**Background**
A maker of cleaning machines sells from a catalogue to schools, clinics and small shops. Their hard floors are washed after hours, when few staff are about. They need a driverless floor scrubber-dryer that wets, scrubs and dries on its own and returns to a station for water and charge. The maker has a metal workshop and an assembly hall, and buys from moulders, foundries, forges, extruders, rubber and foam converters, spring makers and board assemblers.

**Goals**
- 3,000 robots a year.
- Scrub a track at least 320 mm wide and travel at 0.8 m/s or more.
- Lay down 8 L of water per fill and take it all up again.
- Run 2.5 h on a charge.
- Cleaning staff remove brushes and squeegee, and rinse the dirty-water side, without tools.
- With no power, one person can wheel the robot away and empty it.

**Constraints**
- At most 650 mm wide, including anything that swings, and 900 mm high, to park under worktops.
- Turns round in a 900 mm aisle.
- Dry mass up to 70 kg.
- Climbs and holds on ramps of 1 in 8.
- Stops before stairs from full speed. An emergency stop cuts all drives.
- The handle withstands an upward haul of 500 N.
- Indoor use on wet floors with detergent. IEC 60335-2-72 applies.
- It fits the maker's station. Two water nozzles, 16 mm across and with their own seals, stand 136 mm apart and 346 mm over the floor. Two sprung charging pads, 10 mm across, stand 96 mm apart at 254 mm and give 8 A at battery voltage. The robot may arrive 4 mm off centre.

## Design

## What the floor asks of the machine

I allow 60 kg dry and 14 kg of water, 74 kg in all. On a ramp of 1 in 8 that pulls back with 74 × 9.81 × 0.124 = 90 N. The floor is uneven, so brushes and blades must follow it under a steady load. Water must stay away from the battery and boards. The 900 mm aisle limits the distance from the turning centre to the nose.

## Scrub first, dry last

The order along the floor is castor, brushes, drive wheels, squeegee. The drive wheels cross wet floor, and the squeegee wipes their tracks afterwards.

| Choice | Taken | Alternative | Why it loses |
|---|---|---|---|
| Brushes | two 190 mm discs, 176 mm apart | one 366 mm disc | 176 mm longer; the nose moves to about 550 mm from the axle and the turning circle to 1.1 m |
| Drive | two driven wheels and a castor | one driven, steered front wheel | one tyre takes all 90 N, at the end that a ramp unloads, and needs a steering axis |
| Tanks | side by side | stacked | the lower tank has no mouth on top for a hand |
| Squeegee | swings 25° each way | fixed | its tips stand 39 mm outside the body, and would take the robot's full push at a door frame |

The discs overlap by 14 mm and scrub 366 mm. The squeegee spans about 545 mm, well past the tyres' outer faces at 395 mm. Its tips lead its middle, so water gathers at the suction spout.

## Steady pressure on an uneven floor

Each lift is a self-locking actuator with 50 mm of stroke. Its pin runs in a slotted fork. At work the actuator runs on to its end; the brushes then float 25 mm up and down, the blades 29 mm up and 21 mm down. A spring round the actuator presses it: 0.48 N/mm × 93 mm ≈ 45 N. With about 6 kg of deck, the brushes press with about 100 N. Two ground rods guide the deck. Four parallel links carry the squeegee.

| Axis | Needed | Available |
|---|---|---|
| Drive wheel | 90 N × 0.07 m ÷ 2 = 3.2 Nm on the ramp, brushes and blades raised | 8.5 Nm; brake 10 Nm |
| Brush | 50 N × 0.5 × 0.07 m = 1.8 Nm | 3.8 Nm at 200 rpm |
| Deck lift | 60 N weight + 57 N spring | 500 N |
| Squeegee lift | about 25 N weight + 57 N spring | 500 N |

The wheels are 140 mm gearless hub motors, which leave the space between them free. At 136 rpm they give 1 m/s. A torque arm takes the motor's reaction: 25.5 Nm ÷ 0.04 m = 640 N at its M6 screw. With half the robot on one wheel, the 4.76 mm bracket sees 363 N × 30 mm, about 30 MPa.

## Water in, water out

The clean tank feeds a strainer, a pump, a valve and one nozzle per brush. Each nozzle has a 0.8 mm orifice, which keeps both feed hoses full so that the brushes share evenly. A fan holds the recovery tank below room pressure and draws the dirty water up a 32 mm hose. A level probe stops the run at 632 mm over the floor; a float ball begins to lift at 634 mm as the backstop. The air leaves through a 40 × 100 mm mouth: 15 L/s ÷ 0.004 m² ≈ 4 m/s, level and above the wet floor.

Both tank necks stand in a drained well under the lid, so spills run out beneath the robot.

## A bolted frame inside moulded covers

A steel pan, four posts, a shelf and a top ring carry everything; a brace on each side stops the posts from racking fore and aft. The battery sits low on the pan, the tanks on the shelf, the boards in front.

| Pieces | Material | Process and what it asks |
|---|---|---|
| Covers, doors, panels | PC-ABS | injection moulded; 3 mm walls, about 1° draft, 1 mm seams |
| Handle liner | PA6-GF30 | injection moulded; ribs down to the frame |
| Bumper; light strips | PP; PC | injection moulded |
| Pan, wheel brackets, shelf, ring | mild steel S235 | laser-cut, bent where needed, powder coated; 4.76 and 1.9 mm |
| Deck plate, yoke, links, forks | stainless steel 304 | laser-cut, some bent; they work in the wet |
| Electronics box, sensor mast | aluminium 5052-H32 | laser-cut; the box is bent |
| Posts, deck bars, guide blocks | aluminium 6061-T6 | sawn, drilled and tapped in jigs |
| Squeegee beam | aluminium A380 | die-cast; draft inside and out |
| Tanks | HDPE | rotationally moulded, 5 mm; openings cut afterwards |
| Water ports, bushes | acetal | turned |
| Charging contacts | brass C360 | turned, nickel plated |
| Neck seals | foam | die-cut |

At 3,000 a year the covers justify injection tools, while the frame stays free of them. Motors, actuators, battery, fan, valves, pumps and sensors are bought.

## Seeing, stopping and wiring

A lidar looks out through a slot round the nose. Two cliff sensors look through the same slot and meet the floor 314 mm ahead of the castor. With 0.1 s of delay at 1 m/s, 214 mm remains, which needs 2.3 m/s², or 6 Nm a wheel. Wet tyres may not grip that well, so the controller caps the speed at 0.8 m/s: 234 mm then remains, and any braking above 0.8² ÷ (2 × 0.234) = 1.4 m/s² stops the castor short of the edge. That holds for an edge met square on. At about 70° off square, front and side sensors leave a drive tyre only some 215 mm, which needs 2.4 m/s², so the front pair must stand further apart. The bumper moves 6 mm and trips after 2. In the 4 mm left, with the same delay and 1.4 m/s², it can stop only about 0.035 m/s, so it is the last resort at creeping speed. The controller therefore stops the robot short of anything in its path but the station, by lidar, depth cameras and line sensor together, since the lidar sees one height only, and whenever one of them falls silent; this costs time among furniture.

The stop button has two contacts, each with its own relay, in series in the motor supply. Looms run down the front box and under the shelf, tied to the frame, with slack at the deck. Most units plug in; the main switch has screw terminals.

## Building and serving it

The pan is fitted first: castor, guides, squeegee linkage, wheels, battery. Posts and deck follow, then the shelf with everything hung under it, the ring, tanks, electronics and covers. The squeegee goes on last.

Pumps and valves are screwed from below the shelf, so they come off with the tanks in place. Brush doors and brushes hold by magnets, the squeegee by two knobs. The debris basket and float valve lift out through a 98 mm mouth. A hose whose plugged end stands at 690 mm, 58 mm over the full level, is lowered to empty the recovery tank. Latching levers release the wheel brakes by hand or foot.

## Check against the brief

| Target | Verdict |
|---|---|
| Track 320 mm | met: 366 mm |
| Speed 0.8 m/s | to be tested with the stop before stairs, which may force the cap below 0.8 m/s; the wheels can give 1 m/s |
| 8 L out and back | met by volume: 10.5 L between the clean tank's probes, about 9.3 L of recovery; pick-up to be tested |
| 2.5 h | to be tested: 25.6 V × 40 Ah ÷ 400 W = 2.56 h |
| Tool-free care | met for brushes, squeegee, basket and float valve; the recovery tank is rinsed through its 98 mm mouth and an 89 mm hole at the rear, whose plug has a wing nut |
| Wheel away and empty without power | emptying met: dirty water by the drain hose, clean water through the strainer with its bowl off; wheeling to be tested: the levers free the wheels, but brushes and blades left down drag with about 175 N × 0.5 = 88 N |
| Width 650 mm | met: 576 mm across the squeegee's swing to both sides |
| Height 900 mm | met: 800 mm over the aerials |
| 900 mm aisle | met: turning circle about 750 mm |
| 70 kg | to be weighed: 60 kg estimated |
| Ramp 1 in 8 | drive and brake torque met; the rear rollers touch only at 9.5°, against 7.1°; starting, and the tyres' grip on a wet ramp, to be tested |
| Stop before stairs | not met yet at a slanting edge, until the front cliff sensors stand further apart; then to be tested on wet floor, and the stop before obstacles with it |
| Emergency stop, IEC 60335-2-72 | to be tested, as must the PC-ABS covers with the detergent, which can crack that plastic |
| Handle 500 N | to be tested: about 40 MPa estimated in the liner's ribs, against 100 for moist nylon |
| Station, 4 mm off | charging met: the contacts have 20 mm flats, and 18 are needed; water not met yet: the port mouths catch a nozzle 5 mm off, but at 4 mm the robot or the nozzle must then give 3 mm sideways, which the station does not promise. The ports must float 4 mm to each side, so that the nozzles' seals can centre them, in wider openings of dock panel and rear cover, and be tested for leaks. Still to be worked out are a joint that gives so far in the 42 mm between valve and dock panel, and what holds the port against the nozzle's push and pull |

I accept these weak spots, except the first, which stays open:
- The run time has 2 % in hand, with nothing for an ageing battery, and relies on the fan and brushes working below their ratings. Their draw must be measured, and a larger battery fitted if an aged one falls short of 2.5 h.
- The nose may lift above an estimated 5.5 Nm a wheel, so the controller limits starting torque; two anti-tip rollers catch the rest.
- The brushes leave at least 50 mm unscrubbed along a wall.
- The recovery tank can fill before the clean one is empty.
- On a 1 in 8 ramp the raised blades' rubber brushes the floor at the foot.
- New blades need a hex key for ten screws.
- The battery comes out only after the front shell, the rear cover, the left panel, a brace, the strainer's hoses and the straps with their left spacers.

The floating ports and the wider-set cliff sensors hold up release; the model that follows still has fixed ports and the narrow pair.

design.py (build123d, millimetres) builds the pieces and their assembly, and ends with product, the parts list, where each made piece names the folder of its shop programs. Its other words: bodies: what moves as one, the first standing still; joins: how the copies of a body hold; joints: a tree, each at 0 in the pose drawn; stops: copies that meet at the end of a range; loops: pins that close a linkage; followers: pushed along until they touch; rolls: how it runs on the floor; springs: their two ends; order: each copy with the way it comes from, and how far; show: about six seconds of the product at work; along: threaded on before the wire is fixed; carries: the load of its use; yearly: how many are made in a year; spec: the ratings, loads, sizes and flows of such a product; drives: what moves each axis; tools: tool points with their payload; harnesses: wires and cables with their ends, holds and runs, cut to length. Part 1 of 5:

FILE: design.py
"""Autonomous floor scrubber-dryer. Front toward -y, its left side toward +x, floor at z = 0."""
import math
from contextlib import contextmanager
from functools import cache

from build123d import *


# ---------------------------------------------------------------- skin
SKIN_ROWS = [(0, 235, -266, 263), (400, 220, -243, 258), (800, 185, -206, 243)]  # z, half width, front y, rear y
WIDEST_Y, FRONT_FULL, REAR_FULL = 60, 0.79, 0.67  # fullness of the plan's quarters: 0.55 is an ellipse
WALL, SEAM, DRAFT, PIN_DRAFT = 3, 1, 1, -0.6
UNDER = WALL + 0.4  # the dark pieces tuck under the white ones
HEM_Z, SLOT_FLOOR, SLOT_ROOF, SLOT_BACK, SILL_Z = 27, 132, 163, -149, 148
BASE_SEAM_Y = 64
DOOR_SEAM, DOOR_LAP = [(-119, HEM_Z), (-121, SILL_Z)], 10  # front edge of the brush doors, y and z
DOOR_MAGNETS, DOOR_TABS, DOOR_RIB_Z = [(208, -95), (220, 12)], [(204, -72), (212, -8)], 45  # x, y on the pan's edge
SWEEP = [(-290, 616), (0, 698), (340, 744)]  # top edge of shell and handle, y and z
ARM_SEAM = [(-50, 701), (52, 617), (52, 599)]
HANDLE_HEM = [(109, 617), (172, 630), (340, 703)]
HANDLE_TAIL, HANDLE_FULL = 78, 0.88  # the loop stands this far behind the body
GRIP_HALF, GRIP_REAR, GRIP_FULL, GRIP_FROM = 185, 303, 0.8, 130
INSET = [(-20, 677.6, 4), (36, 691, 4), (45, 671, 6), (108, 623, 2), (61, 610.9, 3)]
CROWN = [(-230, 745), (60, 784), (260, 779)]  # the top's arc, y and z
CAP_R, CAP_DEEP, BAND_DROP = 12, 22, 16
BAND_SEAM = (112, 1, 0.8)  # x, width and depth of the two upright seams
BAND_SEAL, SEAL_GROOVE = (631, 6, 1.6), 0.8  # foam tape in the lap of band and shell, squeezed by a quarter: z, width, free thickness; depth of its groove
HATCH_Z, HATCH_HALF, HATCH_R = (211, 567), (168, 149), 36
SENSOR_OPENINGS = [(0, 454, 28, 26, 3), (0, 331, 66, 60, 3)]  # in the wall behind the hatch
FINGER_W, FINGER_Z, FINGER_DEEP, FINGER_GAP = 50, (205, 234), 17, 15  # the pocket under the hatch
SPRUE_Z, SPRUE_D = 410, 6
RECESS_Y, RECESS_KNEE, RECESS = -237, 298, [(59, 228, 6), (43, 328, 30), (33, 363, 6)]
PANE_T, PANE_PLAY = 3, 0.15
RANGER_PANE, CAMERA_PANE, LINE_PANE = (26, 26, 4), (54, 30, 7), (55, 10, 3)  # width, height, corner
RANGERS = [(-239, 454), (-257, 188)]  # y of the skin, z
CAMERA_Z, LINE_Z = 343, 308
LIGHT_L, LIGHT_H, LIGHT_R, LIGHT_DEEP, LIGHT_SCREW, LIGHT_PLAY = 104, 12, 150, 20, 42, 0.1
LIGHT_SAG = LIGHT_L ** 2 / 8 / LIGHT_R
LIGHTS = [(-199, 103), (208, 138)]  # y, z of each pair
BUMPER_Z, BUMPER_END, BUMPER_TRAVEL, BUMPER_LEAD = (28, 58), -127, 6, 4  # it trips after 2
LID_HALF, LID_Y, LID_R, LID_REST, LID_NOTCH = 152, (-157, 43), 100, (0, -118, 754), (60, 23)
BUTTON_Y, AERIAL_X, BUTTON_Z = 68, 82, 782
SCREEN, SCREEN_Y, SCREEN_Z = (165, 100), 152, 781  # 7 inch

# ---------------------------------------------------------------- frame
THIN, PLATE, THICK = 1.9, 3.04, 4.76  # stock sheet
PAN_Z = 110
PAN_TOP = PAN_Z + THICK
POST, POST_L, POST_X, POST_Y = 19.05, 513, 125, (-135, 197)
POSTS = [(s * POST_X, y) for y in POST_Y for s in (1, -1)]
FRAME_FRONT, FRAME_REAR = POST_Y[0] - POST / 2, POST_Y[1] + POST / 2
BRACE_Z, BRACE_W = (150, 330), 16  # on the front and the rear post
BRACE = Vector(0, POST_Y[1] - POST_Y[0], BRACE_Z[1] - BRACE_Z[0])
SHELF_Z, SHELF_HALF, SHELF_LIP, SHELF_BOLT_Z = 398, 195, 26, 384
SHELF_TOP = SHELF_Z + THIN
RING_Z = PAN_TOP + POST_L
RING_TOP = RING_Z + THIN
BOX_Y = FRAME_FRONT - THIN  # inner face of the electronics box
SHELL_FIX = [(240, 65), (538, 35)]  # z, length of the spacer on the front post
REAR_FIX_Z = (190, 538)
PANEL_FIX_Y, PANEL_TOP = (-85, 132), RING_TOP - 0.4
BASE_FIX = [(s * x, y) for x, y in [(48, -228), (150, -162), (212, 26)] for s in (1, -1)]
HANDLE_FIX = [(s * x, y) for x, y in [(POST_X, POST_Y[1]), (97, 204)] for s in (1, -1)]
HANDLE_LUG, HANDLE_PLATE = 4, (112.5, 205, 45, 34, 3)
ARM_TAPES, TAPE = [(-10, 689), (58, 697), (62, 678)], (12, 0.4)  # y, z
GRIP_FIX = [(0, 310.5, 723), (95, 299.5, 722), (-95, 299.5, 722)]
BAND_FIX = [(s * x, y, z) for x, y, z in [(152, -105, 748.5), (158, 140, 765)] for s in (1, -1)]
FRONT_PILLARS, FRONT_PILLAR_L = [(45, -139), (-45, -139)], 80
REAR_PILLARS, REAR_PILLAR_L = [(26, 212), (-26, 212)], 135
TRAY_Z = RING_TOP + FRONT_PILLAR_L + WALL
HINGE_X, HINGE_Y, HINGE_Z, PEDESTAL_Z = 132, 23, 772, 752
NECK_X, NECK_Y, NECK_D = 83, -50, 116
NECK_HOLE, NECK_SEAL = 127, (117, 142)  # in the well's floor; the foam ring under it
WELL_DRAIN, WELL_SPIGOT, WELL_GROMMET = (12, -134.5), (10.5, 7, 14), (19, 15)  # x, y; outside, bore, length; hole, bore
SPEAKER_AT = (122, 140)
BUMPER_PIN = (125, -180)
BUMPER_TAB_Y, BUMPER_SPRING_Z, BUMPER_FLAG_X = -211, 65, 104

# ---------------------------------------------------------------- dock
DOCK_Y, DOCK_HALF, DOCK_Z, DOCK_BOLT_Z = 238, 100, (232, 372), (250, 354)
PORT_X, PORT_Z = 68, 346
PORT_D, PORT_PITCH, PORT_THREAD = 26.4, 1.814, 18  # G 3/4, ISO 228
PORT_BORE, PORT_HEAD, PORT_MOUTH, PORT_GAP = 18, (33, 14), (26, 10), 1  # the head stays clear, so the washer takes the squeeze
PORT_WASHER, PORT_SQUEEZE, VALVE_SEAT, VALVE_MOUTH = (18, 24, 3), 0.6, 27, 44
CONTACT_X, CONTACT_Z = 48, 254
CONTACT_HEAD, CONTACT_STEM, CONTACT_BUSH = (22, 8), (6, 26, 14), ((25, 12), (9, 1.7), 6.2)
BREAKER_AT, BREAKER_OPENING, DOCK_OPENING = (62, 298), 24, 28
REAR_CAMERA_Z, REAR_PANE_Y, REAR_CAMERA_HOLE = 300, 257, (-77, 300)

# ---------------------------------------------------------------- running gear
WHEEL_D, WHEEL_W, TRACK, AXLE_Y = 140, 45, 350, 100
AXLE_D, AXLE_FLATS, AXLE_BORE, AXLE_L, AXLE_PLAY = 16, 12, 8, 22, 0.15
BRAKE_CAP, TORQUE_ARM = (76, 18), 40  # diameter and height; from the axle to the arm's screw
BRAKE_LEVER, BRAKE_ON, BRAKE_OFF = (135, 3, 1), 13, 4  # hand release: length, thickness, gap to the bracket; degrees over level
BRACKET_X, BRACKET_BOLT_X, BRACKET_BOLT_Y = 143, 122, (35, 80, 140)
CASTOR_Y, CASTOR_D, CASTOR_TRAIL = -183, 75, 25
CASTOR_BOLTS = [(x, y) for x in (30, -30) for y in (22, -22)]
ROLLER_D, ROLLER_W, TIP_ROLLER = 36, 11.7, (188, 32)  # y, z: clear of a ramp of 8 degrees
SIDE_DROP, REAR_DROP, SENSOR_PITCH = (205, -25), (100, 202), 24  # cliff sensors ahead of and behind each drive wheel
FRONT_DROP, DROP_TILT, DROP_EYE = (56, 204), 35, 14  # the front pair looks out through the lidar slot: x, z of the bracket's bend, degrees down, hole in the slot's roof
DROP_ARM, DROP_REACH, DROP_WIDTH = 11, 14, 36  # its bracket: along the beam, then down to the sensor
DROP_BOSS = (11, 9, 4.5)
GUIDE_L, GUIDE_BOLT = 38.1, 19  # bumper guide block
GUIDE_Z = BUMPER_Z[1] + 0.2
GUARD_X, GUARD_Z, GUARD_T, GUARD_BOLT_Z = (60, 183), (28, 94), 1.21, (66, 78)  # splash guards between the brushes and the sensors

# ---------------------------------------------------------------- brush deck
LIFT, ACTUATOR_L, CELL_L, GEARCASE = 50, 182, 47, 48  # stroke, eye to eye when short, force sensor, from the upper eye to the spring's seat
RAISED = 25  # brushes and blades over the floor; the rest of the stroke runs free in the forks, so they float 25 up and down
FORK_L, FORK_EYE, FORK_H = 25, LIFT + 16, LIFT + 29  # the slotted fork of each lift
SPRING_SEAT = ((34, 3), (27, 7), 20.5)  # flange, spigot, bore
KEEPER, KEEPER_Z = (3, 28), 10.5  # a pin across the rod, above its eye, keeps seat and spring on the actuator
CLEVIS_W, CLEVIS_H, CLEVIS_L, CLEVIS_T, CLEVIS_EYE = 25.4, 31.75, 20, 3.2, 20
BRUSH_D, BRUSH_X, BRUSH_Y, BRISTLE, BRUSH_BACK = 190, 88, -50, 32, 12  # the tracks overlap by 14, and still meet after 10 of wear
TUFTS, TUFT_W, FIELD_R = 24, 6, (68, 80)  # outer tufts, whose bristles run through the other brush's and give; root and tip radius of the field inside them
BRUSH_BACK_D, GUTTER = 156, (52, 71)  # the back passes between the tyre and the bumper's end
DECK_TOP = SHELF_Z - CELL_L - CLEVIS_EYE - ACTUATOR_L - FORK_EYE
DECK_Z = DECK_TOP - PLATE
HUB_Z, HUB_D, HUB_T, HUB_PILOT, HUB_BOLT_R = RAISED + BRISTLE + BRUSH_BACK, 56, 8, 30, 21.5
HUB_MAGNET, DRIVE_PLATE_T, PILOT_LAND, PILOT_TIP = (8, 3), 2, 3, 21
SHAFT_D, KEY, KEY_DEEP = 12, 4, 1.8  # DIN 6885
GEARBOX, GEARBOX_BOLT, GEARMOTOR_H = 60, 24.75, 130
GEARBOX_BOLTS = [(a * GEARBOX_BOLT, b * GEARBOX_BOLT) for a in (1, -1) for b in (1, -1)]
HUB_BOLTS = [(HUB_BOLT_R * math.cos(math.radians(a)), HUB_BOLT_R * math.sin(math.radians(a))) for a in (60, 180, 300)]
ROD_X, ROD_D, ROD_L = 168, 12, 140
BUSHING_BOLTS = [(a * 11.3, b * 11.3) for a in (1, -1) for b in (1, -1)]  # LMK12L
NOZZLE = (31, -72)
ORIFICE_D, ORIFICE_L = 0.8, 2  # in each nozzle's tip: it keeps both feed hoses full, so the brushes share the water evenly
DECK_BAR_L, DECK_BAR_Y, DECK_BAR_BOLTS = 340, 42, (-158, -25, 25, 158)

# ---------------------------------------------------------------- squeegee
BLADE_Y, BLADE_R, BLADE_H, BLADE_T, SQUEEGEE_HALF = 280, 600, 40, 3, 270
BEAM_W, BEAM_H, BEAM_WALL, BEAM_REAR_R = 40, 24, 5, 432
BLADE_FLEX = 4  # the blades lie over by this much when the support wheels touch
BEAM_TOP = RAISED + BLADE_H
FRONT_CENTRE, REAR_CENTRE = BLADE_Y - BLADE_R, BLADE_Y + BLADE_T + BEAM_W - BEAM_REAR_R
STRAP_T, STRAP_H, STRAP_Z = 1.21, 18, BEAM_TOP - 13  # the blades' clamp bands
FRONT_ANGLES, REAR_ANGLES = (-20, -10, 0, 10, 20), (-29, -14.5, 0, 14.5, 29)  # their screws
FRONT_SWEEP = math.degrees(math.asin(SQUEEGEE_HALF / BLADE_R))
REAR_SWEEP = math.degrees(math.asin((SQUEEGEE_HALF + 2) / BEAM_REAR_R))
SPOUT_Y, KNOB_AT, SUPPORT_AT = BLADE_Y + BLADE_T + BEAM_W / 2, (58, 299.6), (30, 254)  # the support wheels run ahead of the beam, where they clear the foot of a ramp
SWING_Y, SWING, SWING_STOP_R, SWING_HUB_L, SWING_HUB = 140, 25, 32, 17.8, (24, 19.9, 14)
SUPPORT_Z = RAISED + BLADE_FLEX + ROLLER_D / 2
SUPPORT_HOLES = [(SUPPORT_AT[1] - 10 * i, SUPPORT_Z + 2 * i) for i in range(3)]  # the wheels move up a hole as the blades wear
YOKE_TOP = BEAM_TOP + THICK
BLOCK_W, BLOCK_L, BLOCK_H, CARRIER_L = 50.8, 38.1, 50.8, 63.5
CARRIER_Z = YOKE_TOP + 1.1
LIFT_EYE_Z = SHELF_Z - CLEVIS_EYE - ACTUATOR_L
CARRIER_H = LIFT_EYE_Z - FORK_EYE - CARRIER_Z
LINK_L, LINK_W, LINK_PITCH, LINK_LOW, LINK_RISE = 100, 18, 24, 20, 20
ANCHOR_Y = SWING_Y - math.sqrt(LINK_L ** 2 - LINK_RISE ** 2)
CARRIER_PINS = [CARRIER_Z + LINK_LOW + i * LINK_PITCH for i in (0, 1)]
ANCHOR_PINS = [z - LINK_RISE for z in CARRIER_PINS]
SPRING_POST_Y, SPRING_POST_L = 262, 16
SPRING_FROM = Vector(0, SWING_Y - BLOCK_L / 2 + CARRIER_L + SPRING_POST_L, YOKE_TOP + SPRING_POST_L - 3)

# ---------------------------------------------------------------- battery, water and air
BATTERY, BATTERY_Y, MAT, MAT_T = (215, 130, 182), 53, (30, 124, 5), 8
FOAM_FREE = 1.5  # foam is drawn free, and squeezed by a third
BATTERY_Z = PAN_TOP + MAT_T
STRAP_X, STRAP_Y, STRAP_W, STRAP_POST = 113, (6, 100), 20, MAT_T + BATTERY[2]  # its straps lie on hex spacers
STOP_X, STOP_W, STOP_H, STOP_BOLT = 56, 20, 30, 35  # two channels hold it fore and aft
TANK_X, TANK_Y, NECK_TOP, TANK_WALL, MOUTH_D = (10, 176), (-123, 185), 742, 5, 98.4  # the mouth takes a hand: hole saw 3 7/8 inch
TANK_FLUTES = (20, 9, (-12, 80))  # radius, depth, y: they stiffen the long walls against the suction
FLOOR_FALL = 3  # degrees: the recovery tank's floor falls to its drains
PAD, PAD_T, PAD_Y = (120, 20, 4), 4, (-3, 74)
TANK_TOP = TRAY_Z - WALL - PAD_T
TANK_Z = SHELF_TOP + PAD_T
PIPE_D, PIPE_WALL, GROMMET_D, SQUEEZE = 32, 2, 38, 1.2  # rubber seals are drawn free
FAN_AT, FAN_D, FAN_H, MOUNT_H = (-135, -65), 108, 105, 15
FAN_MOUNTS = [(40 * math.cos(math.radians(a)), 40 * math.sin(math.radians(a))) for a in (0, 120, 240)]
FAN_PLATE = [(-84, -116), (-84, -15), (-120, 22), (-136, 22), (-165, -26), (-165, -116)]
FAN_PLATE_BOLTS = [(-92, -108), (-92, -22), (-128, 14)]  # beside the fan, so that a driver reaches them from below
FAN_TOP = SHELF_Z - THIN - MOUNT_H
PIPE_SEAT, HOSE_SEAT, HOSE_SOCKET = 12, 17, 35  # from an elbow's centre to its two shoulders, and to the mouth that the hose screws into
EXHAUST_AT, FAN_INLET = Vector(-33, 69, -25), 18  # end of the fan's spigot, depth of its inlet
EXHAUST_BEND = EXHAUST_AT + (*FAN_AT, FAN_TOP) + Vector(0, PIPE_SEAT, 0)
SILENCER_L, EXHAUST_L = 127, 60
TAIL_BEND = EXHAUST_BEND - Vector(0, 0, HOSE_SEAT + SILENCER_L + PIPE_SEAT)  # from here the air runs rearward, over the wheel
DIFFUSER, DIFFUSER_Y, DIFFUSER_Z, DIFFUSER_WALL, FILTER_T = (40, 100, 10), 170, 212, 3, 12  # 15 L/s leave its mouth at 4 m/s
DIFFUSER_THROAT, DIFFUSER_BOLT_Z, DIFFUSER_EAR = TAIL_BEND + Vector(0, HOSE_SEAT + EXHAUST_L, 0), (204, 232), 8
STANDPIPE_L, PIPE_LEAD = 307, (1.2, 4)  # its ends are tapered to enter the seals
INLET_PIPE_L, INLET_MITRE, INLET, HOSE_Y = 213, 30, (-60, 670), 215
BASKET_R, BASKET_FLAT, BASKET_H = 45, 31, 125
FLOAT_D, FLOAT_SEAT, FLOAT_REACH, FLOAT_RISE = 32, 24, 56, 30  # ball, its seat, from the standpipe to the cage, its travel
FLOAT_SEAL, FLOAT_GROOVE = (31.5, 2), (35.2, 2.7, -6)  # O-ring in its socket; diameter, width and z of the groove
DRAIN_AT, DRAIN_SKEW, DRAIN_Z, DRAIN_SEAT, DRAIN_PIPE_L = (-139, 118), 12, 354, 22, 108  # the hand drain, skewed past the rear post
DRAIN_KNEE, DRAIN_MOUTH, DRAIN_CLIP_H, CLIP_POST = 200, (-114, 256, 690), 22, 35  # straight past its clip, then up to 58 over the full level
CONNECTOR = (19, 3, 28)  # lengths of spigot, collar and barbed tail
CLEAN_OUT, CLEAN_OUT_D, CLEAN_OUT_WELL = Vector(-62, TANK_Y[1], 464), 88.9, 98  # right over the recovery tank's drains: hole saw 3 1/2 inch; its well in the rear cover
DOCK_VALVE_Y, OUTLET_AT, SOCKET_BOLT, SOCKET_FLANGE = 150, (136, 128), 27, 8
STRAINER_AT, STRAINER_HEAD, STRAINER_BOWL, BOWL_THREAD = (196, 10), (32, 28), (30, 26), (24, 6, 1.5)  # under the pan, behind the left door
STRAINER_PORTS, STRAINER_BOLTS, STRAINER_PORT_H, COCK_Z = [(-7, 7), (-7, -7)], [(7, 7), (7, -7)], 12, -15
PUMP_AT, VALVE_AT, DOSER_AT, FOOT_T = (152, 38), (160, -52), (132, -98), 3
PUMP_BOLTS, VALVE_BOLTS, DOSER_BOLTS = [(x, y) for x in (29, -29) for y in (20, -20)], [(16, 22), (16, -22)], [(25, 0), (-25, 0)]
LOW_LEVEL, FULL_LEVELS = (88, 440), [(80, 680), (-80, 632)]  # x, z of the probes: clean tank empty, each tank full; the float ball only lifts at 634

# ---------------------------------------------------------------- electronics
BOX_HALF, BOX_Z, BOX_LIP = 140, (124, 612), 38
LOOM_WINDOW, TIE_BAR_Z, TONGUE = (65, 80, 26), (336, 345), (9, 14)  # the looms are tied to tongues on the bar between two windows
BOARD, BOARD_Z, BOARD_T, BOARD_CORNER, STANDOFF_L = (210, 160), 495, 1.6, 3, 10
BOARD_HOLES = [(x, y) for x in (-99, 0, 99) for y in (-74, 4, 74)]
BOARD_Y = FRAME_FRONT - STANDOFF_L
COMPUTER, COMPUTER_AT = (100, 96, 34), (-62, 262)
COMPUTER_BOLTS = [(x, z) for x in (40, -40) for z in (38, -38)]
MAST_SPACER, MAST_FIX = 55, [(24, 396), (-24, 396), (0, 284), (0, 220)]
MAST_Y = BOX_Y - MAST_SPACER
LIDAR_Z, LIDAR_BOLT = 187, 18
SENSOR_TILT, SENSOR_BENDS, SENSOR_REACH, SENSOR_BOLT = 25, (338, 304), 15.5, 22.5  # camera and line sensor look down: z of their brackets' bends
BRACKET_FOOT, FOOT_BOLT = 14, 9  # of the tilted brackets, from the bend
BOTTLE, BOTTLE_X, BOTTLE_Z = (62, 60, 70), 76, 224
NICHE, NICHE_Y, NICHE_HOLE_Z = (65, 112), -166, 327  # the bottle's pocket in the shell, closed against the electronics
LIGHT_BOARD = (98, 13)

# ---------------------------------------------------------------- wiring
INNER_LANE, MIDDLE_LANE, OUTER_LANE = 40, 62, 86  # x at which the looms leave the board and pass the windows
FRONT_LOOM_HOLE, REAR_LOOM_HOLE, HEAD_LOOM_HOLE = (OUTER_LANE, -122), (90, 158), (0, -172)
RING_HOLES = [HEAD_LOOM_HOLE, (60, -178)]
LOOM_HOLES = [(s * x, y) for x, y in (FRONT_LOOM_HOLE, REAR_LOOM_HOLE) for s in (1, -1)]
TIE_MOUNT, TIE_MOUNT_H, WHEEL_PLUG_Z, SUPPLY_D = 19, 4.6, 165, 12.8


# ================================================================ features
X, Y, Z = Vector(1, 0, 0), Vector(0, 1, 0), Vector(0, 0, 1)
CUT, KEEP = Mode.SUBTRACT, Mode.INTERSECT
SIDES = (1, -1)
CLEAR = {3: 3.4, 4: 4.5, 5: 5.5, 6: 6.6, 8: 9}  # ISO 273, medium
CLINCH = {3: (4.2, 6.3, 1.5), 4: (5.4, 7.9, 2), 5: (6.4, 8.7, 2), 6: (8.7, 11, 4)}  # hole, body, height


def rod(at, way, d, length, draft=0):
    """A cylinder from a point; with draft it widens along its way."""
    plane = Plane(Vector(at), z_dir=way)
    if draft:
        return Solid.make_cone(d / 2, d / 2 + length * math.tan(math.radians(draft)), length, plane)
    return Solid.make_cylinder(d / 2, length, plane)


def block(x0, x1, y0, y1, z0, z1):
    return Solid.make_box(abs(x1 - x0), abs(y1 - y0), abs(z1 - z0), Plane((min(x0, x1), min(y0, y1), min(z0, z1))))


def boss(at, way, d, length, draft=0):
    add(rod(at, way, d, length, draft))


def bore(at, way, d, length, draft=0):
    add(rod(at, way, d, length, draft), mode=CUT)


def holes(points, way, d, length, draft=0):
    add([rod(p, way, d, length, draft) for p in points], mode=CUT)


def pad(*limits):
    add(block(*limits))


def pocket(*limits):
    add(block(*limits), mode=CUT)


def outline(corners):
    """A face through corners (u, v) or (u, v, radius)."""
    face = Face(Wire.make_polygon([c[:2] for c in corners]))
    if face.normal_at().Z < 0:
        face = Face(Wire.make_polygon([c[:2] for c in corners[::-1]]))
    for u, v, radius in (c for c in corners if len(c) > 2):
        face = face.fillet_2d(radius, [face.vertices().sort_by_distance((u, v, 0))[0]])
    return face


def both_sides(half):
    """The corners of a symmetric outline from those of its +x half."""
    return half + [(-c[0], *c[1:]) for c in half[::-1]]


def rounded(u, v, width, height, radius):
    return outline([(u + a * width / 2, v + b * height / 2, radius) for a, b in [(1, -1), (1, 1), (-1, 1), (-1, -1)]])


def along_x(face, x0=-300, x1=300):
    """A side view (y, z) drawn out across the robot."""
    return Solid.extrude(Plane.YZ.offset(x0) * face, X * (x1 - x0))


def along_y(face, y0, y1):
    """A front view (x, z) drawn out along the robot."""
    return Solid.extrude(Plane.XZ.offset(-y0) * face, Y * (y1 - y0))


def along_z(face, z0, z1):
    return Solid.extrude(Plane.XY.offset(z0) * face, Z * (z1 - z0))


def drafted(first, second):
    """A ruled solid between two like faces."""
    return Solid.make_loft([first.outer_wire(), second.outer_wire()], ruled=True)


def rib(x0, x1, y0, y1, z0, z1):
    """A rib that stands on z0 and thins toward z1."""
    lean = 2 * abs(z1 - z0) * math.tan(math.radians(0.6))
    return drafted(*[Pos((x0 + x1) / 2, (y0 + y1) / 2, z) * Face.make_rect(abs(x1 - x0) - less, abs(y1 - y0) - less) for z, less in [(z0, 0), (z1, lean)]])


def below(arc, drop=0, z0=-10):
    """All that lies under a three-point arc of the side view."""
    a, b, c = [(y, z - drop) for y, z in arc]
    corners = [c, (c[0], z0), (a[0], z0), a]
    return along_x(Face(Wire([Edge.make_three_point_arc(a, b, c), *(Edge.make_line(p, q) for p, q in zip(corners, corners[1:]))])))


def turned(profile):
    """Revolves a profile of (radius, z) about z."""
    add(Solid.revolve(Plane.XZ * outline(profile), 360, Axis.Z))


def flange(start, end, out, up, t, leg):
    """A right-angle bend toward up, inside radius t (1.25 t in plate), and a straight leg.
    start to end is the edge where the flat stops, on the face inside the bend."""
    r = t * (1.25 if t > 3 else 1)
    start, end, k = Vector(start), Vector(end), math.sqrt(0.5)

    def at(a, b):
        return start + out * a + up * b

    section = Wire([Edge.make_three_point_arc(at(0, 0), at(r * k, r - r * k), at(r, r)), Edge.make_line(at(r, r), at(r, r + leg)),
                    Edge.make_line(at(r, r + leg), at(r + t, r + leg)), Edge.make_line(at(r + t, r + leg), at(r + t, r)),
                    Edge.make_three_point_arc(at(r + t, r), at((r + t) * k, r - (r + t) * k), at(0, -t)), Edge.make_line(at(0, -t), at(0, 0))])
    add(Solid.extrude(Face(section), end - start))


def angle_plate(width, foot, leg, angle):
    """Thin sheet: a foot on z = 0 that ends at y = 0, and a leg bent up by the angle."""
    pad(-width / 2, width / 2, -foot, 0, 0, THIN)
    add(Solid.revolve(Plane.XZ * Pos(0, THIN / 2) * Face.make_rect(width, THIN), angle, Axis((0, 0, 2 * THIN), X)))
    add(on_leg(angle) * block(-width / 2, width / 2, 0, leg, -THIN, 0))


def on_leg(angle, reach=0):
    """The place on the upper face of that leg, so far from the bend."""
    return Pos(0, 0, 2 * THIN) * Rot(angle, 0, 0) * Pos(0, reach, -THIN)


# ================================================================ the skin
def skin_sizes(z, inset=0):
    """Half width, front and rear of the body at a height, on parabolas through the rows."""
    weights = [math.prod((z - b[0]) / (a[0] - b[0]) for b in SKIN_ROWS if b is not a) for a in SKIN_ROWS]
    half, front, rear = (sum(w * row[i] for w, row in zip(weights, SKIN_ROWS)) for i in (1, 2, 3))
    return half - inset, front + inset, rear - inset


def quarter(half, end, full, t):
    """A point of the plan, from the widest line (t = 0) to the centre line (t = 1)."""
    u = 1 - t
    return half * (u ** 3 + 3 * u * u * t + 3 * u * t * t * full), WIDEST_Y + (end - WIDEST_Y) * (3 * u * u * t * full + 3 * u * t * t + t ** 3)


def plan(z, half, front, rear, rear_full=REAR_FULL, from_front=False):
    """The outline at a height. It starts at the rear, or at the front for pieces that wrap round the rear."""
    left = [quarter(half, rear, rear_full, 1 - i / 4) for i in range(4)] + [quarter(half, front, FRONT_FULL, i / 6) for i in range(7)]
    points = [Vector(x, y, z) for x, y in left + [(-x, y) for x, y in left[-2:0:-1]]]
    points = points[10:] + points[:10] if from_front else points
    return Wire([Edge.make_spline(points, periodic=True, parameters=list(range(len(points) + 1)))])


@cache
def skin(inset=0, from_front=False):
    """The body's envelope, or what lies that far inside it."""
    return Solid.make_loft([plan(z, *skin_sizes(z, inset), REAR_FULL, from_front) for z in (-20 - inset, 400, 820 + inset)])


@cache
def loop_skin(inset=0):
    """The handle's envelope: flush with the body at the sides, standing off behind."""
    rows = [(z, *skin_sizes(z, inset)) for z in (560 - inset, 670, 780 + inset)]
    return Solid.make_loft([plan(z, half, front, rear + HANDLE_TAIL, HANDLE_FULL, True) for z, half, front, rear in rows])


def grip_opening(low, high):
    """The room inside the handle's loop, grown by low at its foot and by high at its top."""
    return Solid.make_loft([plan(z, GRIP_HALF + more, -200, GRIP_REAR + more, GRIP_FULL, True) for z, more in [(620, low), (760, high)]], ruled=True)


@cache
def cap(inset=0):
    """The crowned top with its rounded edge."""
    body = (skin(inset) & below(CROWN, inset, 680 - inset)).solid()
    return body.fillet(CAP_R - inset, [e for e in body.edges() if e.bounding_box().min.Z > 720])


def light_plane(side, y, z):
    """On the skin at a corner: x along the strip, z outward."""
    half, front, rear = skin_sizes(z)
    curve = [Vector(*quarter(side * half, *((front, FRONT_FULL) if y < 0 else (rear, REAR_FULL)), i / 400), z) for i in range(401)]
    k = min(range(401), key=lambda i: abs(curve[i].Y - y))
    a, b = (min(part, key=lambda p: abs((p - curve[k]).length - LIGHT_L / 2)) for part in (curve[:k], curve[k:]))
    out = (b - a).cross(Z).normalized()
    out = out if out.X * side > 0 else -out
    return Plane(curve[k], x_dir=Z.cross(out), z_dir=out)


def light_slots(y, z, draw):
    """The openings for a pair of strips; one end is eased the way the steel draws out."""
    plane, length, height, corner = light_plane(1, y, z), LIGHT_L + 2 * LIGHT_PLAY, LIGHT_H + 2 * LIGHT_PLAY, 5 + LIGHT_PLAY
    slot = Solid.extrude(plane.offset(-20) * rounded(0, 0, length, height, corner), plane.z_dir * 40)
    ease = Solid.extrude(plane.offset(-LIGHT_SAG - WALL - 0.5) * rounded(length / 4, 0, length / 2, height, corner), draw * 40)
    return [slot, ease, slot.mirror(Plane.YZ), ease.mirror(Plane.YZ)]


def hatch_outline(more=0):
    return outline(both_sides([(HATCH_HALF[0] + more, HATCH_Z[0] - more, HATCH_R + more), (HATCH_HALF[1] + more, HATCH_Z[1] + more, HATCH_R + more)]))


def pane_hole(pane, z):
    width, height, corner = pane
    return along_y(rounded(0, z, width + 2 * PANE_PLAY, height + 2 * PANE_PLAY, corner + PANE_PLAY), -280, -220)


def sensor_recess(more=0):
    """The scoop in the hatch that lets the camera see the floor."""
    floor, mouth = [Plane.XZ.offset(-RECESS_Y - more + deep) * outline(both_sides([(x + grow, z + grow * (z > 350), r + grow) for x, z, r in RECESS]))
                    for deep, grow in [(0, more), (30, more + 11)]]
    ramp = along_x(outline([(RECESS_Y + more + 9, RECESS_KNEE + 30), (RECESS_Y + more - 36, RECESS_KNEE - 120), (-200, RECESS_KNEE - 120)]))
    return drafted(floor, mouth) - ramp


def front_pocket(x, z, width, height, back, more):
    """A drafted pocket that opens toward the front."""
    grow = 120 * math.tan(math.radians(DRAFT))
    return drafted(*[Plane.XZ.offset(deep - back - more) * rounded(x, z + height / 2, width + 2 * by, height + 2 * by, 4 + by) for deep, by in [(0, more), (120, more + grow)]])


def shell_pockets(more=0):
    """Behind the hatch: the bottle's niche, and room for fingers behind the hatch's edge."""
    low, top = FINGER_Z
    return [front_pocket(BOTTLE_X, BOTTLE_Z, *NICHE, NICHE_Y, more), front_pocket(0, low, FINGER_W, top - low, skin_sizes(low, FINGER_DEEP)[1], more)]


def behind_door_seam(more=0):
    (y0, z0), (y1, z1) = DOOR_SEAM
    return along_x(outline([(y0 + more, z0 - 5), (100, z0 - 5), (100, z1 + 5), (y1 + more, z1 + 5)]))


def lid_outline(more=0, short=0):
    return outline(both_sides([(LID_HALF + more, LID_Y[0] - more, LID_R + more), (LID_HALF + more, LID_Y[1] + more - short, 8 + more)]))


def tray(more=0):
    """The well under the lid, with a post for the lid to rest on and a pedestal for each hinge."""
    well = drafted(Plane.XY.offset(TRAY_Z - more) * lid_outline(more - 1.2), Plane.XY.offset(800) * lid_outline(more + 0.4))
    pedestals = [drafted(*[Plane.XY.offset(z - more) * rounded(s * (HINGE_X + 8), HINGE_Y + 14, 54 + 2 * grow, 50 + 2 * grow, 5 + grow) for z, grow in [(PEDESTAL_Z, -more), (700, 1 - more)]])
                 for s in SIDES]
    return well - rod(Vector(LID_REST) - Z * more, -Z, 14 - 2 * more, 60, 3) - pedestals


def seal_groove(more=0):
    """Inside the shell's top edge; it widens toward the rear, for draft."""
    (z, width, _), grow = BAND_SEAL, 300 * math.tan(math.radians(0.6))
    low, top = z - 0.5 - more, z + width + 0.5 + more
    return skin(WALL - SEAL_GROOVE - more) & along_x(outline([(-225, low), (75, low - grow), (75, top + grow), (-225, top)]))


def diffuser_section(y, more=0):
    width, height, corner = DIFFUSER
    return Plane.XZ.offset(-y) * rounded(TAIL_BEND.X, DIFFUSER_Z, width + 2 * more, height + 2 * more, corner + more)


def rear_wells(more=0, short=0):
    """Two wells in the rear cover: one leads to the clean-out plug, the other takes the diffuser's mouth."""
    y, gap = DIFFUSER_Y + 5 + short, DIFFUSER_WALL + 1 + more
    return [rod(CLEAN_OUT + Y * (2 + short), Y, CLEAN_OUT_WELL + 2 * more, 90, DRAFT),
            drafted(diffuser_section(y, gap), diffuser_section(y + 90, gap + 90 * math.tan(math.radians(DRAFT))))]


def screen_seat(more=0):
    return along_z(rounded(0, SCREEN_Y, SCREEN[0] + 1 + 2 * more, SCREEN[1] + 1 + 2 * more, 6.5 + more), SCREEN_Z - more, 800)


SHELL_SEATS = [Vector(s * POST_X, BOX_Y - spacer, z) for z, spacer in SHELL_FIX for s in SIDES]
REAR_SEATS = [Vector(s * POST_X, FRAME_REAR, z) for z in REAR_FIX_Z for s in SIDES]
PANEL_SEATS = [Vector(SHELF_HALF, y, SHELF_BOLT_Z) for y in PANEL_FIX_Y]
DOOR_SEATS = [Vector(x, y, PAN_Z + THICK / 2) for x, y in DOOR_MAGNETS]
DRAIN_WAY = Y.rotate(Axis.Z, DRAIN_SKEW)
DRAIN_FROM = Vector(*DRAIN_AT, DRAIN_Z) + DRAIN_WAY * DRAIN_SEAT
CLIP_AT = REAR_SEATS[3] + Y * (WALL + CLIP_POST)
DRAIN_BEND = DRAIN_FROM + DRAIN_WAY * (DRAIN_PIPE_L + PIPE_SEAT)
DRAIN_UP = DRAIN_WAY.cross(CLIP_AT + Y * DRAIN_CLIP_H - DRAIN_BEND).cross(DRAIN_WAY).normalized()
DRAIN_PATH = Wire([Edge.make_line(DRAIN_BEND + DRAIN_UP * (HOSE_SEAT + sum(CONNECTOR[:2])), DRAIN_BEND + DRAIN_UP * DRAIN_KNEE),
                   Edge.make_tangent_arc(DRAIN_BEND + DRAIN_UP * DRAIN_KNEE, DRAIN_UP, DRAIN_MOUTH)])
MAGNET_SEATS = [p - Y * (WALL + 5) for p in SHELL_SEATS]  # on the heads of the shell's screws
DROP_SEAT = on_leg(90 - DROP_TILT, DROP_ARM + 2 * THIN) * Plane((0, 0, -DROP_REACH), x_dir=Z, z_dir=Y).location  # of a front cliff sensor on its bracket
DROP_PLACES = [Plane((s * FRONT_DROP[0], MAST_Y - PLATE, FRONT_DROP[1]), x_dir=-X, z_dir=-Y).location for s in SIDES]
DROP_BEAMS = [Plane(foot * DROP_SEAT).offset(52) for foot in DROP_PLACES]  # outside the shell; they meet the floor 314 ahead of the castor
BUTTON_SEATS = [(0, 22.3, 32), (AERIAL_X, 12.2, 20), (-AERIAL_X, 12.2, 20)]  # x, hole, spot face; the stop button's hole to IEC 60947-5-1


# ================================================================ covers, injection moulded
def make_front_shell(as_moulded=False):
    lean = math.tan(math.radians(0.6))  # draft of the lidar slot's roof
    side_view = outline([(-280, SLOT_ROOF - 131 * lean), (-85, SLOT_ROOF + 64 * lean, 48), (-37, 563, 75), *ARM_SEAM[::-1], (-280, 701)])
    roof = along_x(outline([(-280, 150), (SLOT_BACK, 150), (SLOT_BACK, SLOT_ROOF + 1.6), (-280, SLOT_ROOF + 1.6 + 131 * lean)]))
    ledge = along_y(hatch_outline(3.5), -290, -120) - skin(UNDER + WALL)
    cups = [rod(p, -Y, 20, 45, DRAFT) for p in SHELL_SEATS]
    with BuildPart() as shell:
        add(skin())
        add(along_x(side_view) & below(SWEEP), mode=KEEP)
        add(skin(WALL) - roof - ledge - sensor_recess(UNDER + WALL) - shell_pockets(WALL) - cups, mode=CUT)
        add(along_y(hatch_outline(SEAM), -290, -120) - skin(UNDER), mode=CUT)  # rebate for the hatch
        add(sensor_recess(UNDER), mode=CUT)  # a wall stays behind it, opened below for the sensors
        add(shell_pockets(), mode=CUT)
        add([along_y(rounded(*opening), -290, -200) for opening in SENSOR_OPENINGS], mode=CUT)
        bore((BOTTLE_X, NICHE_Y - 1, NICHE_HOLE_Z), Y, 7, WALL + 2)
        add([rod(p - Y * WALL, -Y, 15, 45, DRAFT) for p in SHELL_SEATS], mode=CUT)  # screw cups
        holes([p + Y for p in SHELL_SEATS], -Y, CLEAR[5], 6)
        if not as_moulded:
            bore((0, -260, SPRUE_Z), Y, SPRUE_D, 50)
            add([rod(beam.origin, -beam.z_dir, DROP_EYE, 40) for beam in DROP_BEAMS], mode=CUT)  # eyes of the cliff sensors
        add(seal_groove(), mode=CUT)
        add(pane_hole(RANGER_PANE, RANGERS[1][1]), mode=CUT)
        add(along_z(outline(both_sides([(28, -204, 26), (31, -140)])), 150, 175), mode=CUT)  # notch for the lidar
    return shell.part


def make_hatch():
    with BuildPart() as hatch:
        add(skin())
        add(along_y(hatch_outline(), -290, -120), mode=KEEP)
        add(skin(WALL) - sensor_recess(WALL) - [rod(p, -Y, 14, 30, DRAFT) for p in MAGNET_SEATS], mode=CUT)
        add(sensor_recess(), mode=CUT)
        add([pane_hole(RANGER_PANE, RANGERS[0][1]), pane_hole(CAMERA_PANE, CAMERA_Z), pane_hole(LINE_PANE, LINE_Z)], mode=CUT)
        holes([(s * 53, -260, 330) for s in SIDES], Y, 3, 40)  # pinholes beside the recess
        add(along_y(rounded(0, FINGER_Z[0], FINGER_W, 2 * FINGER_GAP, 4), -290, -200), mode=CUT)  # finger notch
        holes(MAGNET_SEATS, -Y, 10.1, 3)  # magnet seats
        add([rod(p, -Y, 9, 30, -DRAFT) & skin(WALL - 0.3) for p in MAGNET_SEATS], mode=CUT)
    return hatch.part


SILL = [(BASE_SEAM_Y - SEAM, SILL_Z), (-45, SILL_Z - 2, 300), (SLOT_BACK, SLOT_FLOOR + 2), (-290, SLOT_FLOOR + 1)]  # top edge of the base band


def make_base_cover():
    hem, seam = BUMPER_Z[1] + 2, DOOR_SEAM[0][0]
    floor = Solid.make_loft([plan(z, *skin_sizes(z, inset)) for z, inset in [(SLOT_FLOOR, WALL), (SILL_Z + 4, WALL - 1)]], ruled=True)
    lips = rib(-300, 300, seam - 5, seam + DOOR_LAP, SLOT_FLOOR, hem - 1) - skin(UNDER + 2)  # behind the doors' front edges
    with BuildPart() as cover:
        add(skin())
        add(along_x(outline([(-290, hem), (SILL[0][0] - 1, hem), *SILL])), mode=KEEP)
        add((skin(WALL) & block(-300, 300, -300, 100, 0, SLOT_FLOOR - WALL)) - lips - [rod((x, y, PAN_TOP), Z, 8.4, 20, DRAFT) for x, y in BASE_FIX], mode=CUT)
        add(floor, mode=CUT)
        add(behind_door_seam() - skin(UNDER), mode=CUT)
        add(along_z(outline(both_sides([(180, SLOT_BACK, 10), (204, -70, 60), (204, 100)])), 120, 140), mode=CUT)  # a ledge stays for the side panels
        holes([(x, y, PAN_TOP) for x, y in BASE_FIX], Z, 3.5, 14, PIN_DRAFT)
        add(light_slots(*LIGHTS[0], X), mode=CUT)
    return cover.part


def make_left_door():
    """It hangs on the pan by two tabs and two magnets, and pulls off by its hem; the brush then slides out."""
    bosses = [rod(p, X, 14, 25, DRAFT) for p in DOOR_SEATS]
    tabs = [drafted(*[Plane.YZ.offset(x + out) * rounded(y, PAN_TOP + 1.05, 10 + more, 2 + more, 0.5) for out, more in [(0, 0), (30, 0.6)]]) for x, y in DOOR_TABS]
    with BuildPart() as door:
        add(skin())
        add(along_x(outline([(-290, HEM_Z), (SILL[0][0], HEM_Z), *SILL]), 100, 300) & behind_door_seam(SEAM), mode=KEEP)
        add(skin(WALL) - bosses - tabs, mode=CUT)
        holes(DOOR_SEATS, X, 10.1, 3)  # magnet seats
        add([rod(p, X, 9, 25, -DRAFT) & skin(WALL - 0.3) for p in DOOR_SEATS], mode=CUT)
    return door.part


def make_right_door():
    with BuildPart() as door:
        add(make_left_door().mirror(Plane.YZ))
    return door.part


REAR_HEM = [(BASE_SEAM_Y, HEM_Z), (140, HEM_Z + 1, 15), (173, 109, 15), (290, 111)]  # cut away over the squeegee


def make_rear_cover(as_moulded=False):
    side_view = outline([*REAR_HEM, (290, RING_TOP), (222, RING_TOP - 1, 30), (128, 520, 260), (92, 305, 900), (79, SILL_Z + 9, 22), (BASE_SEAM_Y, SILL_Z)])
    door_stop = drafted(*[Plane.XZ.offset(-y) * rounded(230, DOOR_RIB_Z, 12 + more, 1.6 + more, 0.5) for y, more in [(BASE_SEAM_Y - DOOR_LAP, 0), (145, 1.8)]])
    door_stop = (door_stop & skin(1, True)) - (block(200, 300, 0, BASE_SEAM_Y + 1, 0, 100) - skin(UNDER, True))
    with BuildPart() as cover:
        add(skin(0, True))
        add(along_x(side_view), mode=KEEP)
        add(skin(WALL, True) - [rod(p, Y, 16.5, 50, DRAFT) for p in REAR_SEATS] - rear_wells(2.5), mode=CUT)
        add(rear_wells(short=-1), mode=CUT)
        add([rod(p + Y * WALL, Y, 11.5, 50, DRAFT) for p in REAR_SEATS], mode=CUT)  # screw cups
        holes([p - Y for p in REAR_SEATS], Y, CLEAR[5], 6)
        add([door_stop, door_stop.mirror(Plane.YZ)])  # behind the doors' rear edges
        add(pane_hole(CAMERA_PANE, REAR_CAMERA_Z).mirror(Plane.XZ), mode=CUT)
        bore(DRAIN_FROM + DRAIN_WAY * 76 + Y * 30, -Y, PIPE_D + 9, 70, DRAFT)  # for the drain pipe
        add(along_y(outline(both_sides([(108, 90), (45, 218, 30)])), 200, 290), mode=CUT)  # arch for the suction hose
        holes([(s * PORT_X, 230, PORT_Z) for s in SIDES], Y, 36, 50)  # dock openings
        holes([(s * CONTACT_X, 230, CONTACT_Z) for s in SIDES], Y, DOCK_OPENING, 50)
        if not as_moulded:
            bore((BREAKER_AT[0], 230, BREAKER_AT[1]), Y, BREAKER_OPENING, 50)
        add([along_y(rounded(s * 48, 548 + 12 * i, 70, 5, 2), 230, 280) for s in SIDES for i in range(5)], mode=CUT)  # vents
        add(light_slots(*LIGHTS[1], Y), mode=CUT)
    return cover.part


PANEL_EDGE = [(SLOT_BACK - 3, SLOT_FLOOR), (100, SLOT_FLOOR), (108, 290, 100), (148, 365, 20), (150, 520, 100), (232, 612), (232, PANEL_TOP),
              (-58, PANEL_TOP, 15), (-70, 440, 50), (-101, 402, 15), (-104, 200, 10), (SLOT_BACK + 5, 178, 4), (SLOT_BACK + 5, SLOT_ROOF - 2), (SLOT_BACK - 3, SLOT_ROOF - 2)]


def make_left_panel():
    with BuildPart() as panel:
        add(skin(UNDER))
        add(along_x(outline(PANEL_EDGE), 20, 300), mode=KEEP)
        add(skin(UNDER + WALL) - [rod(p, X, 14.5, 30, DRAFT) for p in PANEL_SEATS], mode=CUT)
        add([rod(p + X * WALL, X, 9.5, 30, DRAFT) for p in PANEL_SEATS], mode=CUT)  # screw cups under the white covers
        holes([p - X for p in PANEL_SEATS], X, CLEAR[4], 6)
    return panel.part


def make_right_panel():
    with BuildPart() as panel:
        add(make_left_panel().mirror(Plane.YZ))
    return panel.part


STRUT_X, STRUT_TOP = (84, 141), 662  # the handle's two struts
STRUT_RIBS = [(STRUT_X[0] + 2.3, 243, 290), (STRUT_X[1] - 2.3, 230, 259)]  # of each rib: x, y of its throat, y where it meets the grip's underside
STRUT_HEEL = 15


def strut_underside(throat, end):
    (y0, _), (y1, z1) = HANDLE_HEM[1:]
    meets, buried = [(y, RING_TOP + (y - y0) * (z1 - RING_TOP) / (y1 - y0)) for y in (end, end + 10)]
    return [(188, RING_TOP), (throat + STRUT_HEEL, RING_TOP), (*meets, 8), buried]


def strut_rib(throat, end):
    """Side view of a rib: about 30 deep at its foot, with a round throat under the band."""
    return outline([*strut_underside(throat, end), (end + 10, 724), (throat + 11, 716, 6), (throat, STRUT_TOP - 1, 12), (200, STRUT_TOP - 1, 6), (189, 645)])


def make_band():
    with BuildPart() as band:
        add(skin(UNDER))
        add(below(CROWN, BAND_DROP, RING_TOP), mode=KEEP)
        add(skin(UNDER + WALL) & below(CROWN, BAND_DROP + WALL), mode=CUT)
        add(Solid.extrude(Face(plan(700, *skin_sizes(750, 28))), Z * 100), mode=CUT)  # a flange stays for the top cover
        add(along_z(lid_outline(WALL + 2), 700, 800), mode=CUT)
        x, width, deep = BAND_SEAM
        add([block(s * x - width / 2, s * x + width / 2, -260, -100, 640, 780) - skin(UNDER + deep) for s in SIDES], mode=CUT)
        holes([(x, y, 750) for x, y in REAR_PILLARS], Z, 16, 30)
        add([rod(p, Z, 9, 5) for p in BAND_FIX])
        holes(BAND_FIX, Z, 4, 5)
        add([along_y(outline([(s * (STRUT_X[0] - 2), 620), (s * (STRUT_X[1] + 2), 620), (s * (STRUT_X[1] + 1), STRUT_TOP + 1, 2), (s * (STRUT_X[0] - 1), STRUT_TOP + 1, 2)]), 150, 280)
             for s in SIDES], mode=CUT)  # notches for the handle
    return band.part

def make_top_cover():
    screw_bosses = [rod((x, y, z + 5), Z, 7.5, 30, DRAFT) for x, y, z in BAND_FIX]
    pillar_bosses = [rod((x, y, RING_TOP + REAR_PILLAR_L), Z, 11, 30, DRAFT) for x, y in REAR_PILLARS]
    seats = [rod((x, BUTTON_Y, BUTTON_Z - WALL), Z, spot + 6, 20, DRAFT) for x, _, spot in BUTTON_SEATS]
    speaker_ring = rod((*SPEAKER_AT, SCREEN_Z - WALL), Z, 40, 10, DRAFT) - rod((*SPEAKER_AT, SCREEN_Z - WALL), Z, 35, 10, -DRAFT)
    with BuildPart() as cover:
        add(cap() - below(CROWN, CAP_DEEP))
        add(tray(WALL) & below(CROWN, CAP_DEEP - 5))
        add(cap(WALL) - tray(WALL) - screen_seat(WALL) - screw_bosses - pillar_bosses - seats - speaker_ring, mode=CUT)
        add([tray(), screen_seat()], mode=CUT)
        add(along_z(rounded(0, SCREEN_Y, SCREEN[0] - 12, SCREEN[1] - 12, 3), 770, 790), mode=CUT)
        add([rod((x, BUTTON_Y, BUTTON_Z), Z, spot, 10, DRAFT) for x, _, spot in BUTTON_SEATS], mode=CUT)
        add([rod((x, BUTTON_Y, 770), Z, hole, 20) for x, hole, _ in BUTTON_SEATS], mode=CUT)
        holes([(s * NECK_X, NECK_Y, TRAY_Z - 5) for s in SIDES], Z, NECK_HOLE, 8)
        outside, inside, length = WELL_SPIGOT  # the well's drain
        boss((*WELL_DRAIN, TRAY_Z - WALL - length), Z, outside, length + 1, DRAFT)
        bore((*WELL_DRAIN, TRAY_Z - WALL - length), Z, inside, length + WALL, DRAFT)
        holes([(x, y, TRAY_Z - 5) for x, y in FRONT_PILLARS], Z, CLEAR[5], 8)
        holes([(s * HINGE_X + dx, HINGE_Y - 2, PEDESTAL_Z - 5) for s in SIDES for dx in (-9, 9)], Z, CLEAR[4], 8)
        holes([(x, y, z + 5) for x, y, z in BAND_FIX], Z, 2.9, 11, PIN_DRAFT)
        holes([(x, y, RING_TOP + REAR_PILLAR_L) for x, y in REAR_PILLARS], Z, 6, 13)
        holes([(SPEAKER_AT[0] + 7 * i, SPEAKER_AT[1] + 7 * j, 775) for i in (-1, 0, 1) for j in (-1, 0, 1)], Z, 2.5, 15)  # sound holes
    return cover.part


LID_FIX = [(s * HINGE_X + dx, HINGE_Y - 16, HINGE_Z - 5) for s in SIDES for dx in (-9, 9)]


def make_lid():
    with BuildPart() as lid:
        with BuildSketch(Plane.XY.offset(TRAY_Z)):
            add(lid_outline(-SEAM - 0.3, 3))  # the rear edge swings down into the tray
            with Locations((0, LID_Y[0])):
                RectangleRounded(LID_NOTCH[0], 2 * LID_NOTCH[1], 5, mode=CUT)  # finger notch
        extrude(amount=90)
        add(below(CROWN), mode=KEEP)
        add(below(CROWN, WALL) - [rod(p, Z, 6.5, 20, DRAFT) for p in LID_FIX] - rod(LID_REST, Z, 10, 20, DRAFT), mode=CUT)
        bore(LID_REST, Z, 6.4, 6, -DRAFT)
        holes(LID_FIX, Z, 2.4, 10, PIN_DRAFT)
    return lid.part


def inset_outline(more=0):
    face = outline([(y + 1.5, z, r) for y, z, r in INSET])
    return Face(face.outer_wire().offset_2d(more)) if more else face


def make_handle():
    side_view = outline([*[(y + SEAM, z) for y, z in ARM_SEAM], HANDLE_HEM[0], (*HANDLE_HEM[1], 100), HANDLE_HEM[2], (340, 770), (-49, 770)])
    with BuildPart() as handle:
        add(loop_skin())
        add(along_x(side_view) & below(SWEEP), mode=KEEP)
        add((loop_skin(WALL) & (below(SWEEP, WALL) + block(-290, 290, -100, GRIP_FROM, 500, 800))) - [rod((x, y, z + WALL), Z, 6.6, 30, DRAFT) for x, y, z in GRIP_FIX], mode=CUT)
        add(grip_opening(0, 0) & block(-290, 290, GRIP_FROM - 5, 400, 700, 755), mode=CUT)
        holes([(x, y, z + WALL) for x, y, z in GRIP_FIX], Z, 2.9, 12, PIN_DRAFT)
        add(along_x(inset_outline(PANE_PLAY)) + along_x(outline([(-20, 675), (-12, 677), (55, 622), (52, 615)])), mode=CUT)  # seats of the insets
    return handle.part


def liner_floor(rise=0):
    """All above the liner's underside: flat on the frame, then up with the handle's hem."""
    (y0, z0), (y1, z1) = HANDLE_HEM[1:]
    return along_x(outline([(100, RING_TOP + rise), (y0, RING_TOP + rise), (y1, z1 + rise), (400, z1 + rise), (400, 800), (100, 800)]))


def make_handle_liner():
    towers = [rod((x, y, z + WALL), -Z, 11.6, 60, DRAFT) for x, y, z in GRIP_FIX]  # for the handle's screws
    inner, outer = STRUT_X
    with BuildPart() as liner:
        add(loop_skin(UNDER))
        add(liner_floor() & below(SWEEP, UNDER) & along_x(outline([(191.5, 600), (400, 600), (400, 800), (195.5, 800)])), mode=KEEP)
        add(grip_opening(-0.9, 0.6), mode=CUT)
        add(liner_floor(HANDLE_LUG) - grip_opening(3.9, 2.4) - towers, mode=CUT)
        for s in SIDES:  # struts to the frame: a foot between two ribs
            pad(s * (inner + 2), s * (outer - 2), 188, 236, RING_TOP, RING_TOP + HANDLE_LUG)
            for x, throat, end in STRUT_RIBS:
                add(along_x(strut_rib(throat, end)) & rib(s * x - 2.3, s * x + 2.3, 150, 330, RING_TOP, 740) & grip_opening(1.5, 1.5))
        add([rod(p, -Z, 7.2, 60, 0.8) for p in GRIP_FIX], mode=CUT)
        holes(GRIP_FIX, Z, 4, WALL)
        holes([(x, y, RING_TOP) for x, y in HANDLE_FIX], Z, CLEAR[6], HANDLE_LUG)
    return liner.part


def make_left_inset():
    with BuildPart() as inset:
        add(loop_skin(0.2) - loop_skin(WALL - 0.4))
        add(along_x(inset_outline(), 100, 300), mode=KEEP)
        pocket(100, 300, 0, 80, 690, 700)  # a land for the gate
    return inset.part


def make_right_inset():
    with BuildPart() as inset:
        add(make_left_inset().mirror(Plane.YZ))
    return inset.part


def bumper_skin(inset=0):
    return skin(inset - 1).translate(-Y * BUMPER_LEAD)


def make_bumper():
    (low, top), (x, y) = BUMPER_Z, BUMPER_PIN
    with BuildPart() as bumper:
        add(bumper_skin())
        add(along_x(outline([(-290, low), (BUMPER_END - 1, low, 4), (BUMPER_END, top), (-290, top)])), mode=KEEP)
        add(bumper_skin(WALL) & block(-300, 300, -300, 0, 0, top - WALL), mode=CUT)
        add(along_z(outline(both_sides([(45, -249, 100), (92, -240, 10), (92, -162, 8), (185, -162, 10), (203, -120)])), 40, 70), mode=CUT)  # flange
        for s, slot in zip(SIDES, (8.4, 9.6)):  # guide slot (the left one locates), spring seat and sensor flag
            add(along_z(rounded(s * x, y - BUMPER_TRAVEL / 2, 17, 17 + BUMPER_TRAVEL, 8), top - WALL - 0.6, top - WALL))
            add(along_z(rounded(s * x, y - BUMPER_TRAVEL / 2, slot, 8 + BUMPER_TRAVEL, 3.9), 50, 60), mode=CUT)
            add(rib(s * (BUMPER_FLAG_X - 2), s * (x + 9), BUMPER_TAB_Y - 2.8, BUMPER_TAB_Y + 0.1, top, top + 19))
            add([rib(s * x + dx - 1.2, s * x + dx + 1.2, BUMPER_TAB_Y - 10, BUMPER_TAB_Y + 6, top, top + 17) for dx in (-6.5, 6.5)])
            add(rib(s * x - 1, s * x + 1, BUMPER_TAB_Y - 1, BUMPER_TAB_Y + 6, top, BUMPER_SPRING_Z - 4))
            add(rib(s * BUMPER_FLAG_X - 1, s * BUMPER_FLAG_X + 1, BUMPER_TAB_Y - 1, y - 12, top, top + 17))
    return bumper.part


def light_body(inset=0):
    """The diffuser's outside, or what lies that far inside it: z outward, its crown at z = 0.5."""
    back, face = [Plane.XY.offset(z) * rounded(0, 0, LIGHT_L - 2 * less, LIGHT_H - 2 * less, 5 - less) for z, less in [(-LIGHT_DEEP, inset - 0.08), (1, inset + 0.32)]]
    return drafted(back, face) & rod((0, -20, 0.5 - LIGHT_R), Y, 2 * (LIGHT_R - inset), 40)


def make_light_strip():
    with BuildPart() as strip:
        add(light_body())
        add(light_body(1.6) - [rod((s * LIGHT_SCREW, 0, -LIGHT_DEEP - 1), Z, 5.2, 25, 1.2) for s in SIDES], mode=CUT)  # bosses for the LED board
        holes([(s * LIGHT_SCREW, 0, -LIGHT_DEEP) for s in SIDES], Z, 2.4, 10, -DRAFT)
    return strip.part


def pane(width, height, corner):
    with BuildPart() as window:
        with BuildSketch():
            RectangleRounded(width, height, corner)
        extrude(amount=PANE_T)
    return window.part


def make_ranger_window():
    return pane(*RANGER_PANE)


def make_camera_window():
    return pane(*CAMERA_PANE)


def make_line_window():
    return pane(*LINE_PANE)


# ================================================================ frame: laser-cut, bent and sawn pieces
def sheet_holes(points, d, z):
    holes([(x, y, z - 1) for x, y in points], Z, d, 8)


def mirrored(points):
    return [(s * p[0], *p[1:]) for s in SIDES for p in points]


def around(centre, offsets):
    return [(centre[0] + u, centre[1] + v) for u, v in offsets]


BRACKET_BOLTS = mirrored([(BRACKET_BOLT_X, y) for y in BRACKET_BOLT_Y])
ANCHOR_BOLTS = [(0, ANCHOR_Y + dy) for dy in (-10, 10)]
GUIDE_BOLTS = mirrored(around(BUMPER_PIN, [(0, 0), (0, GUIDE_BOLT)]))
ROD_BOLTS = mirrored(around((ROD_X, BRUSH_Y), BUSHING_BOLTS))
DROP_BOLTS = mirrored(around(SIDE_DROP, [(0, s * SENSOR_PITCH / 2) for s in SIDES]) + around(REAR_DROP, mirrored([(SENSOR_PITCH / 2, 0)])))
SENSOR_FEET = mirrored([(12, -FOOT_BOLT)])
DROP_FEET = [(x, -z) for x, z in SENSOR_FEET]  # the cliff sensors' brackets hang from their feet
STRAP_POSTS = mirrored([(STRAP_X, y) for y in STRAP_Y])
STOP_BOLTS = mirrored([(STOP_X, BATTERY_Y + s * STOP_BOLT) for s in SIDES])
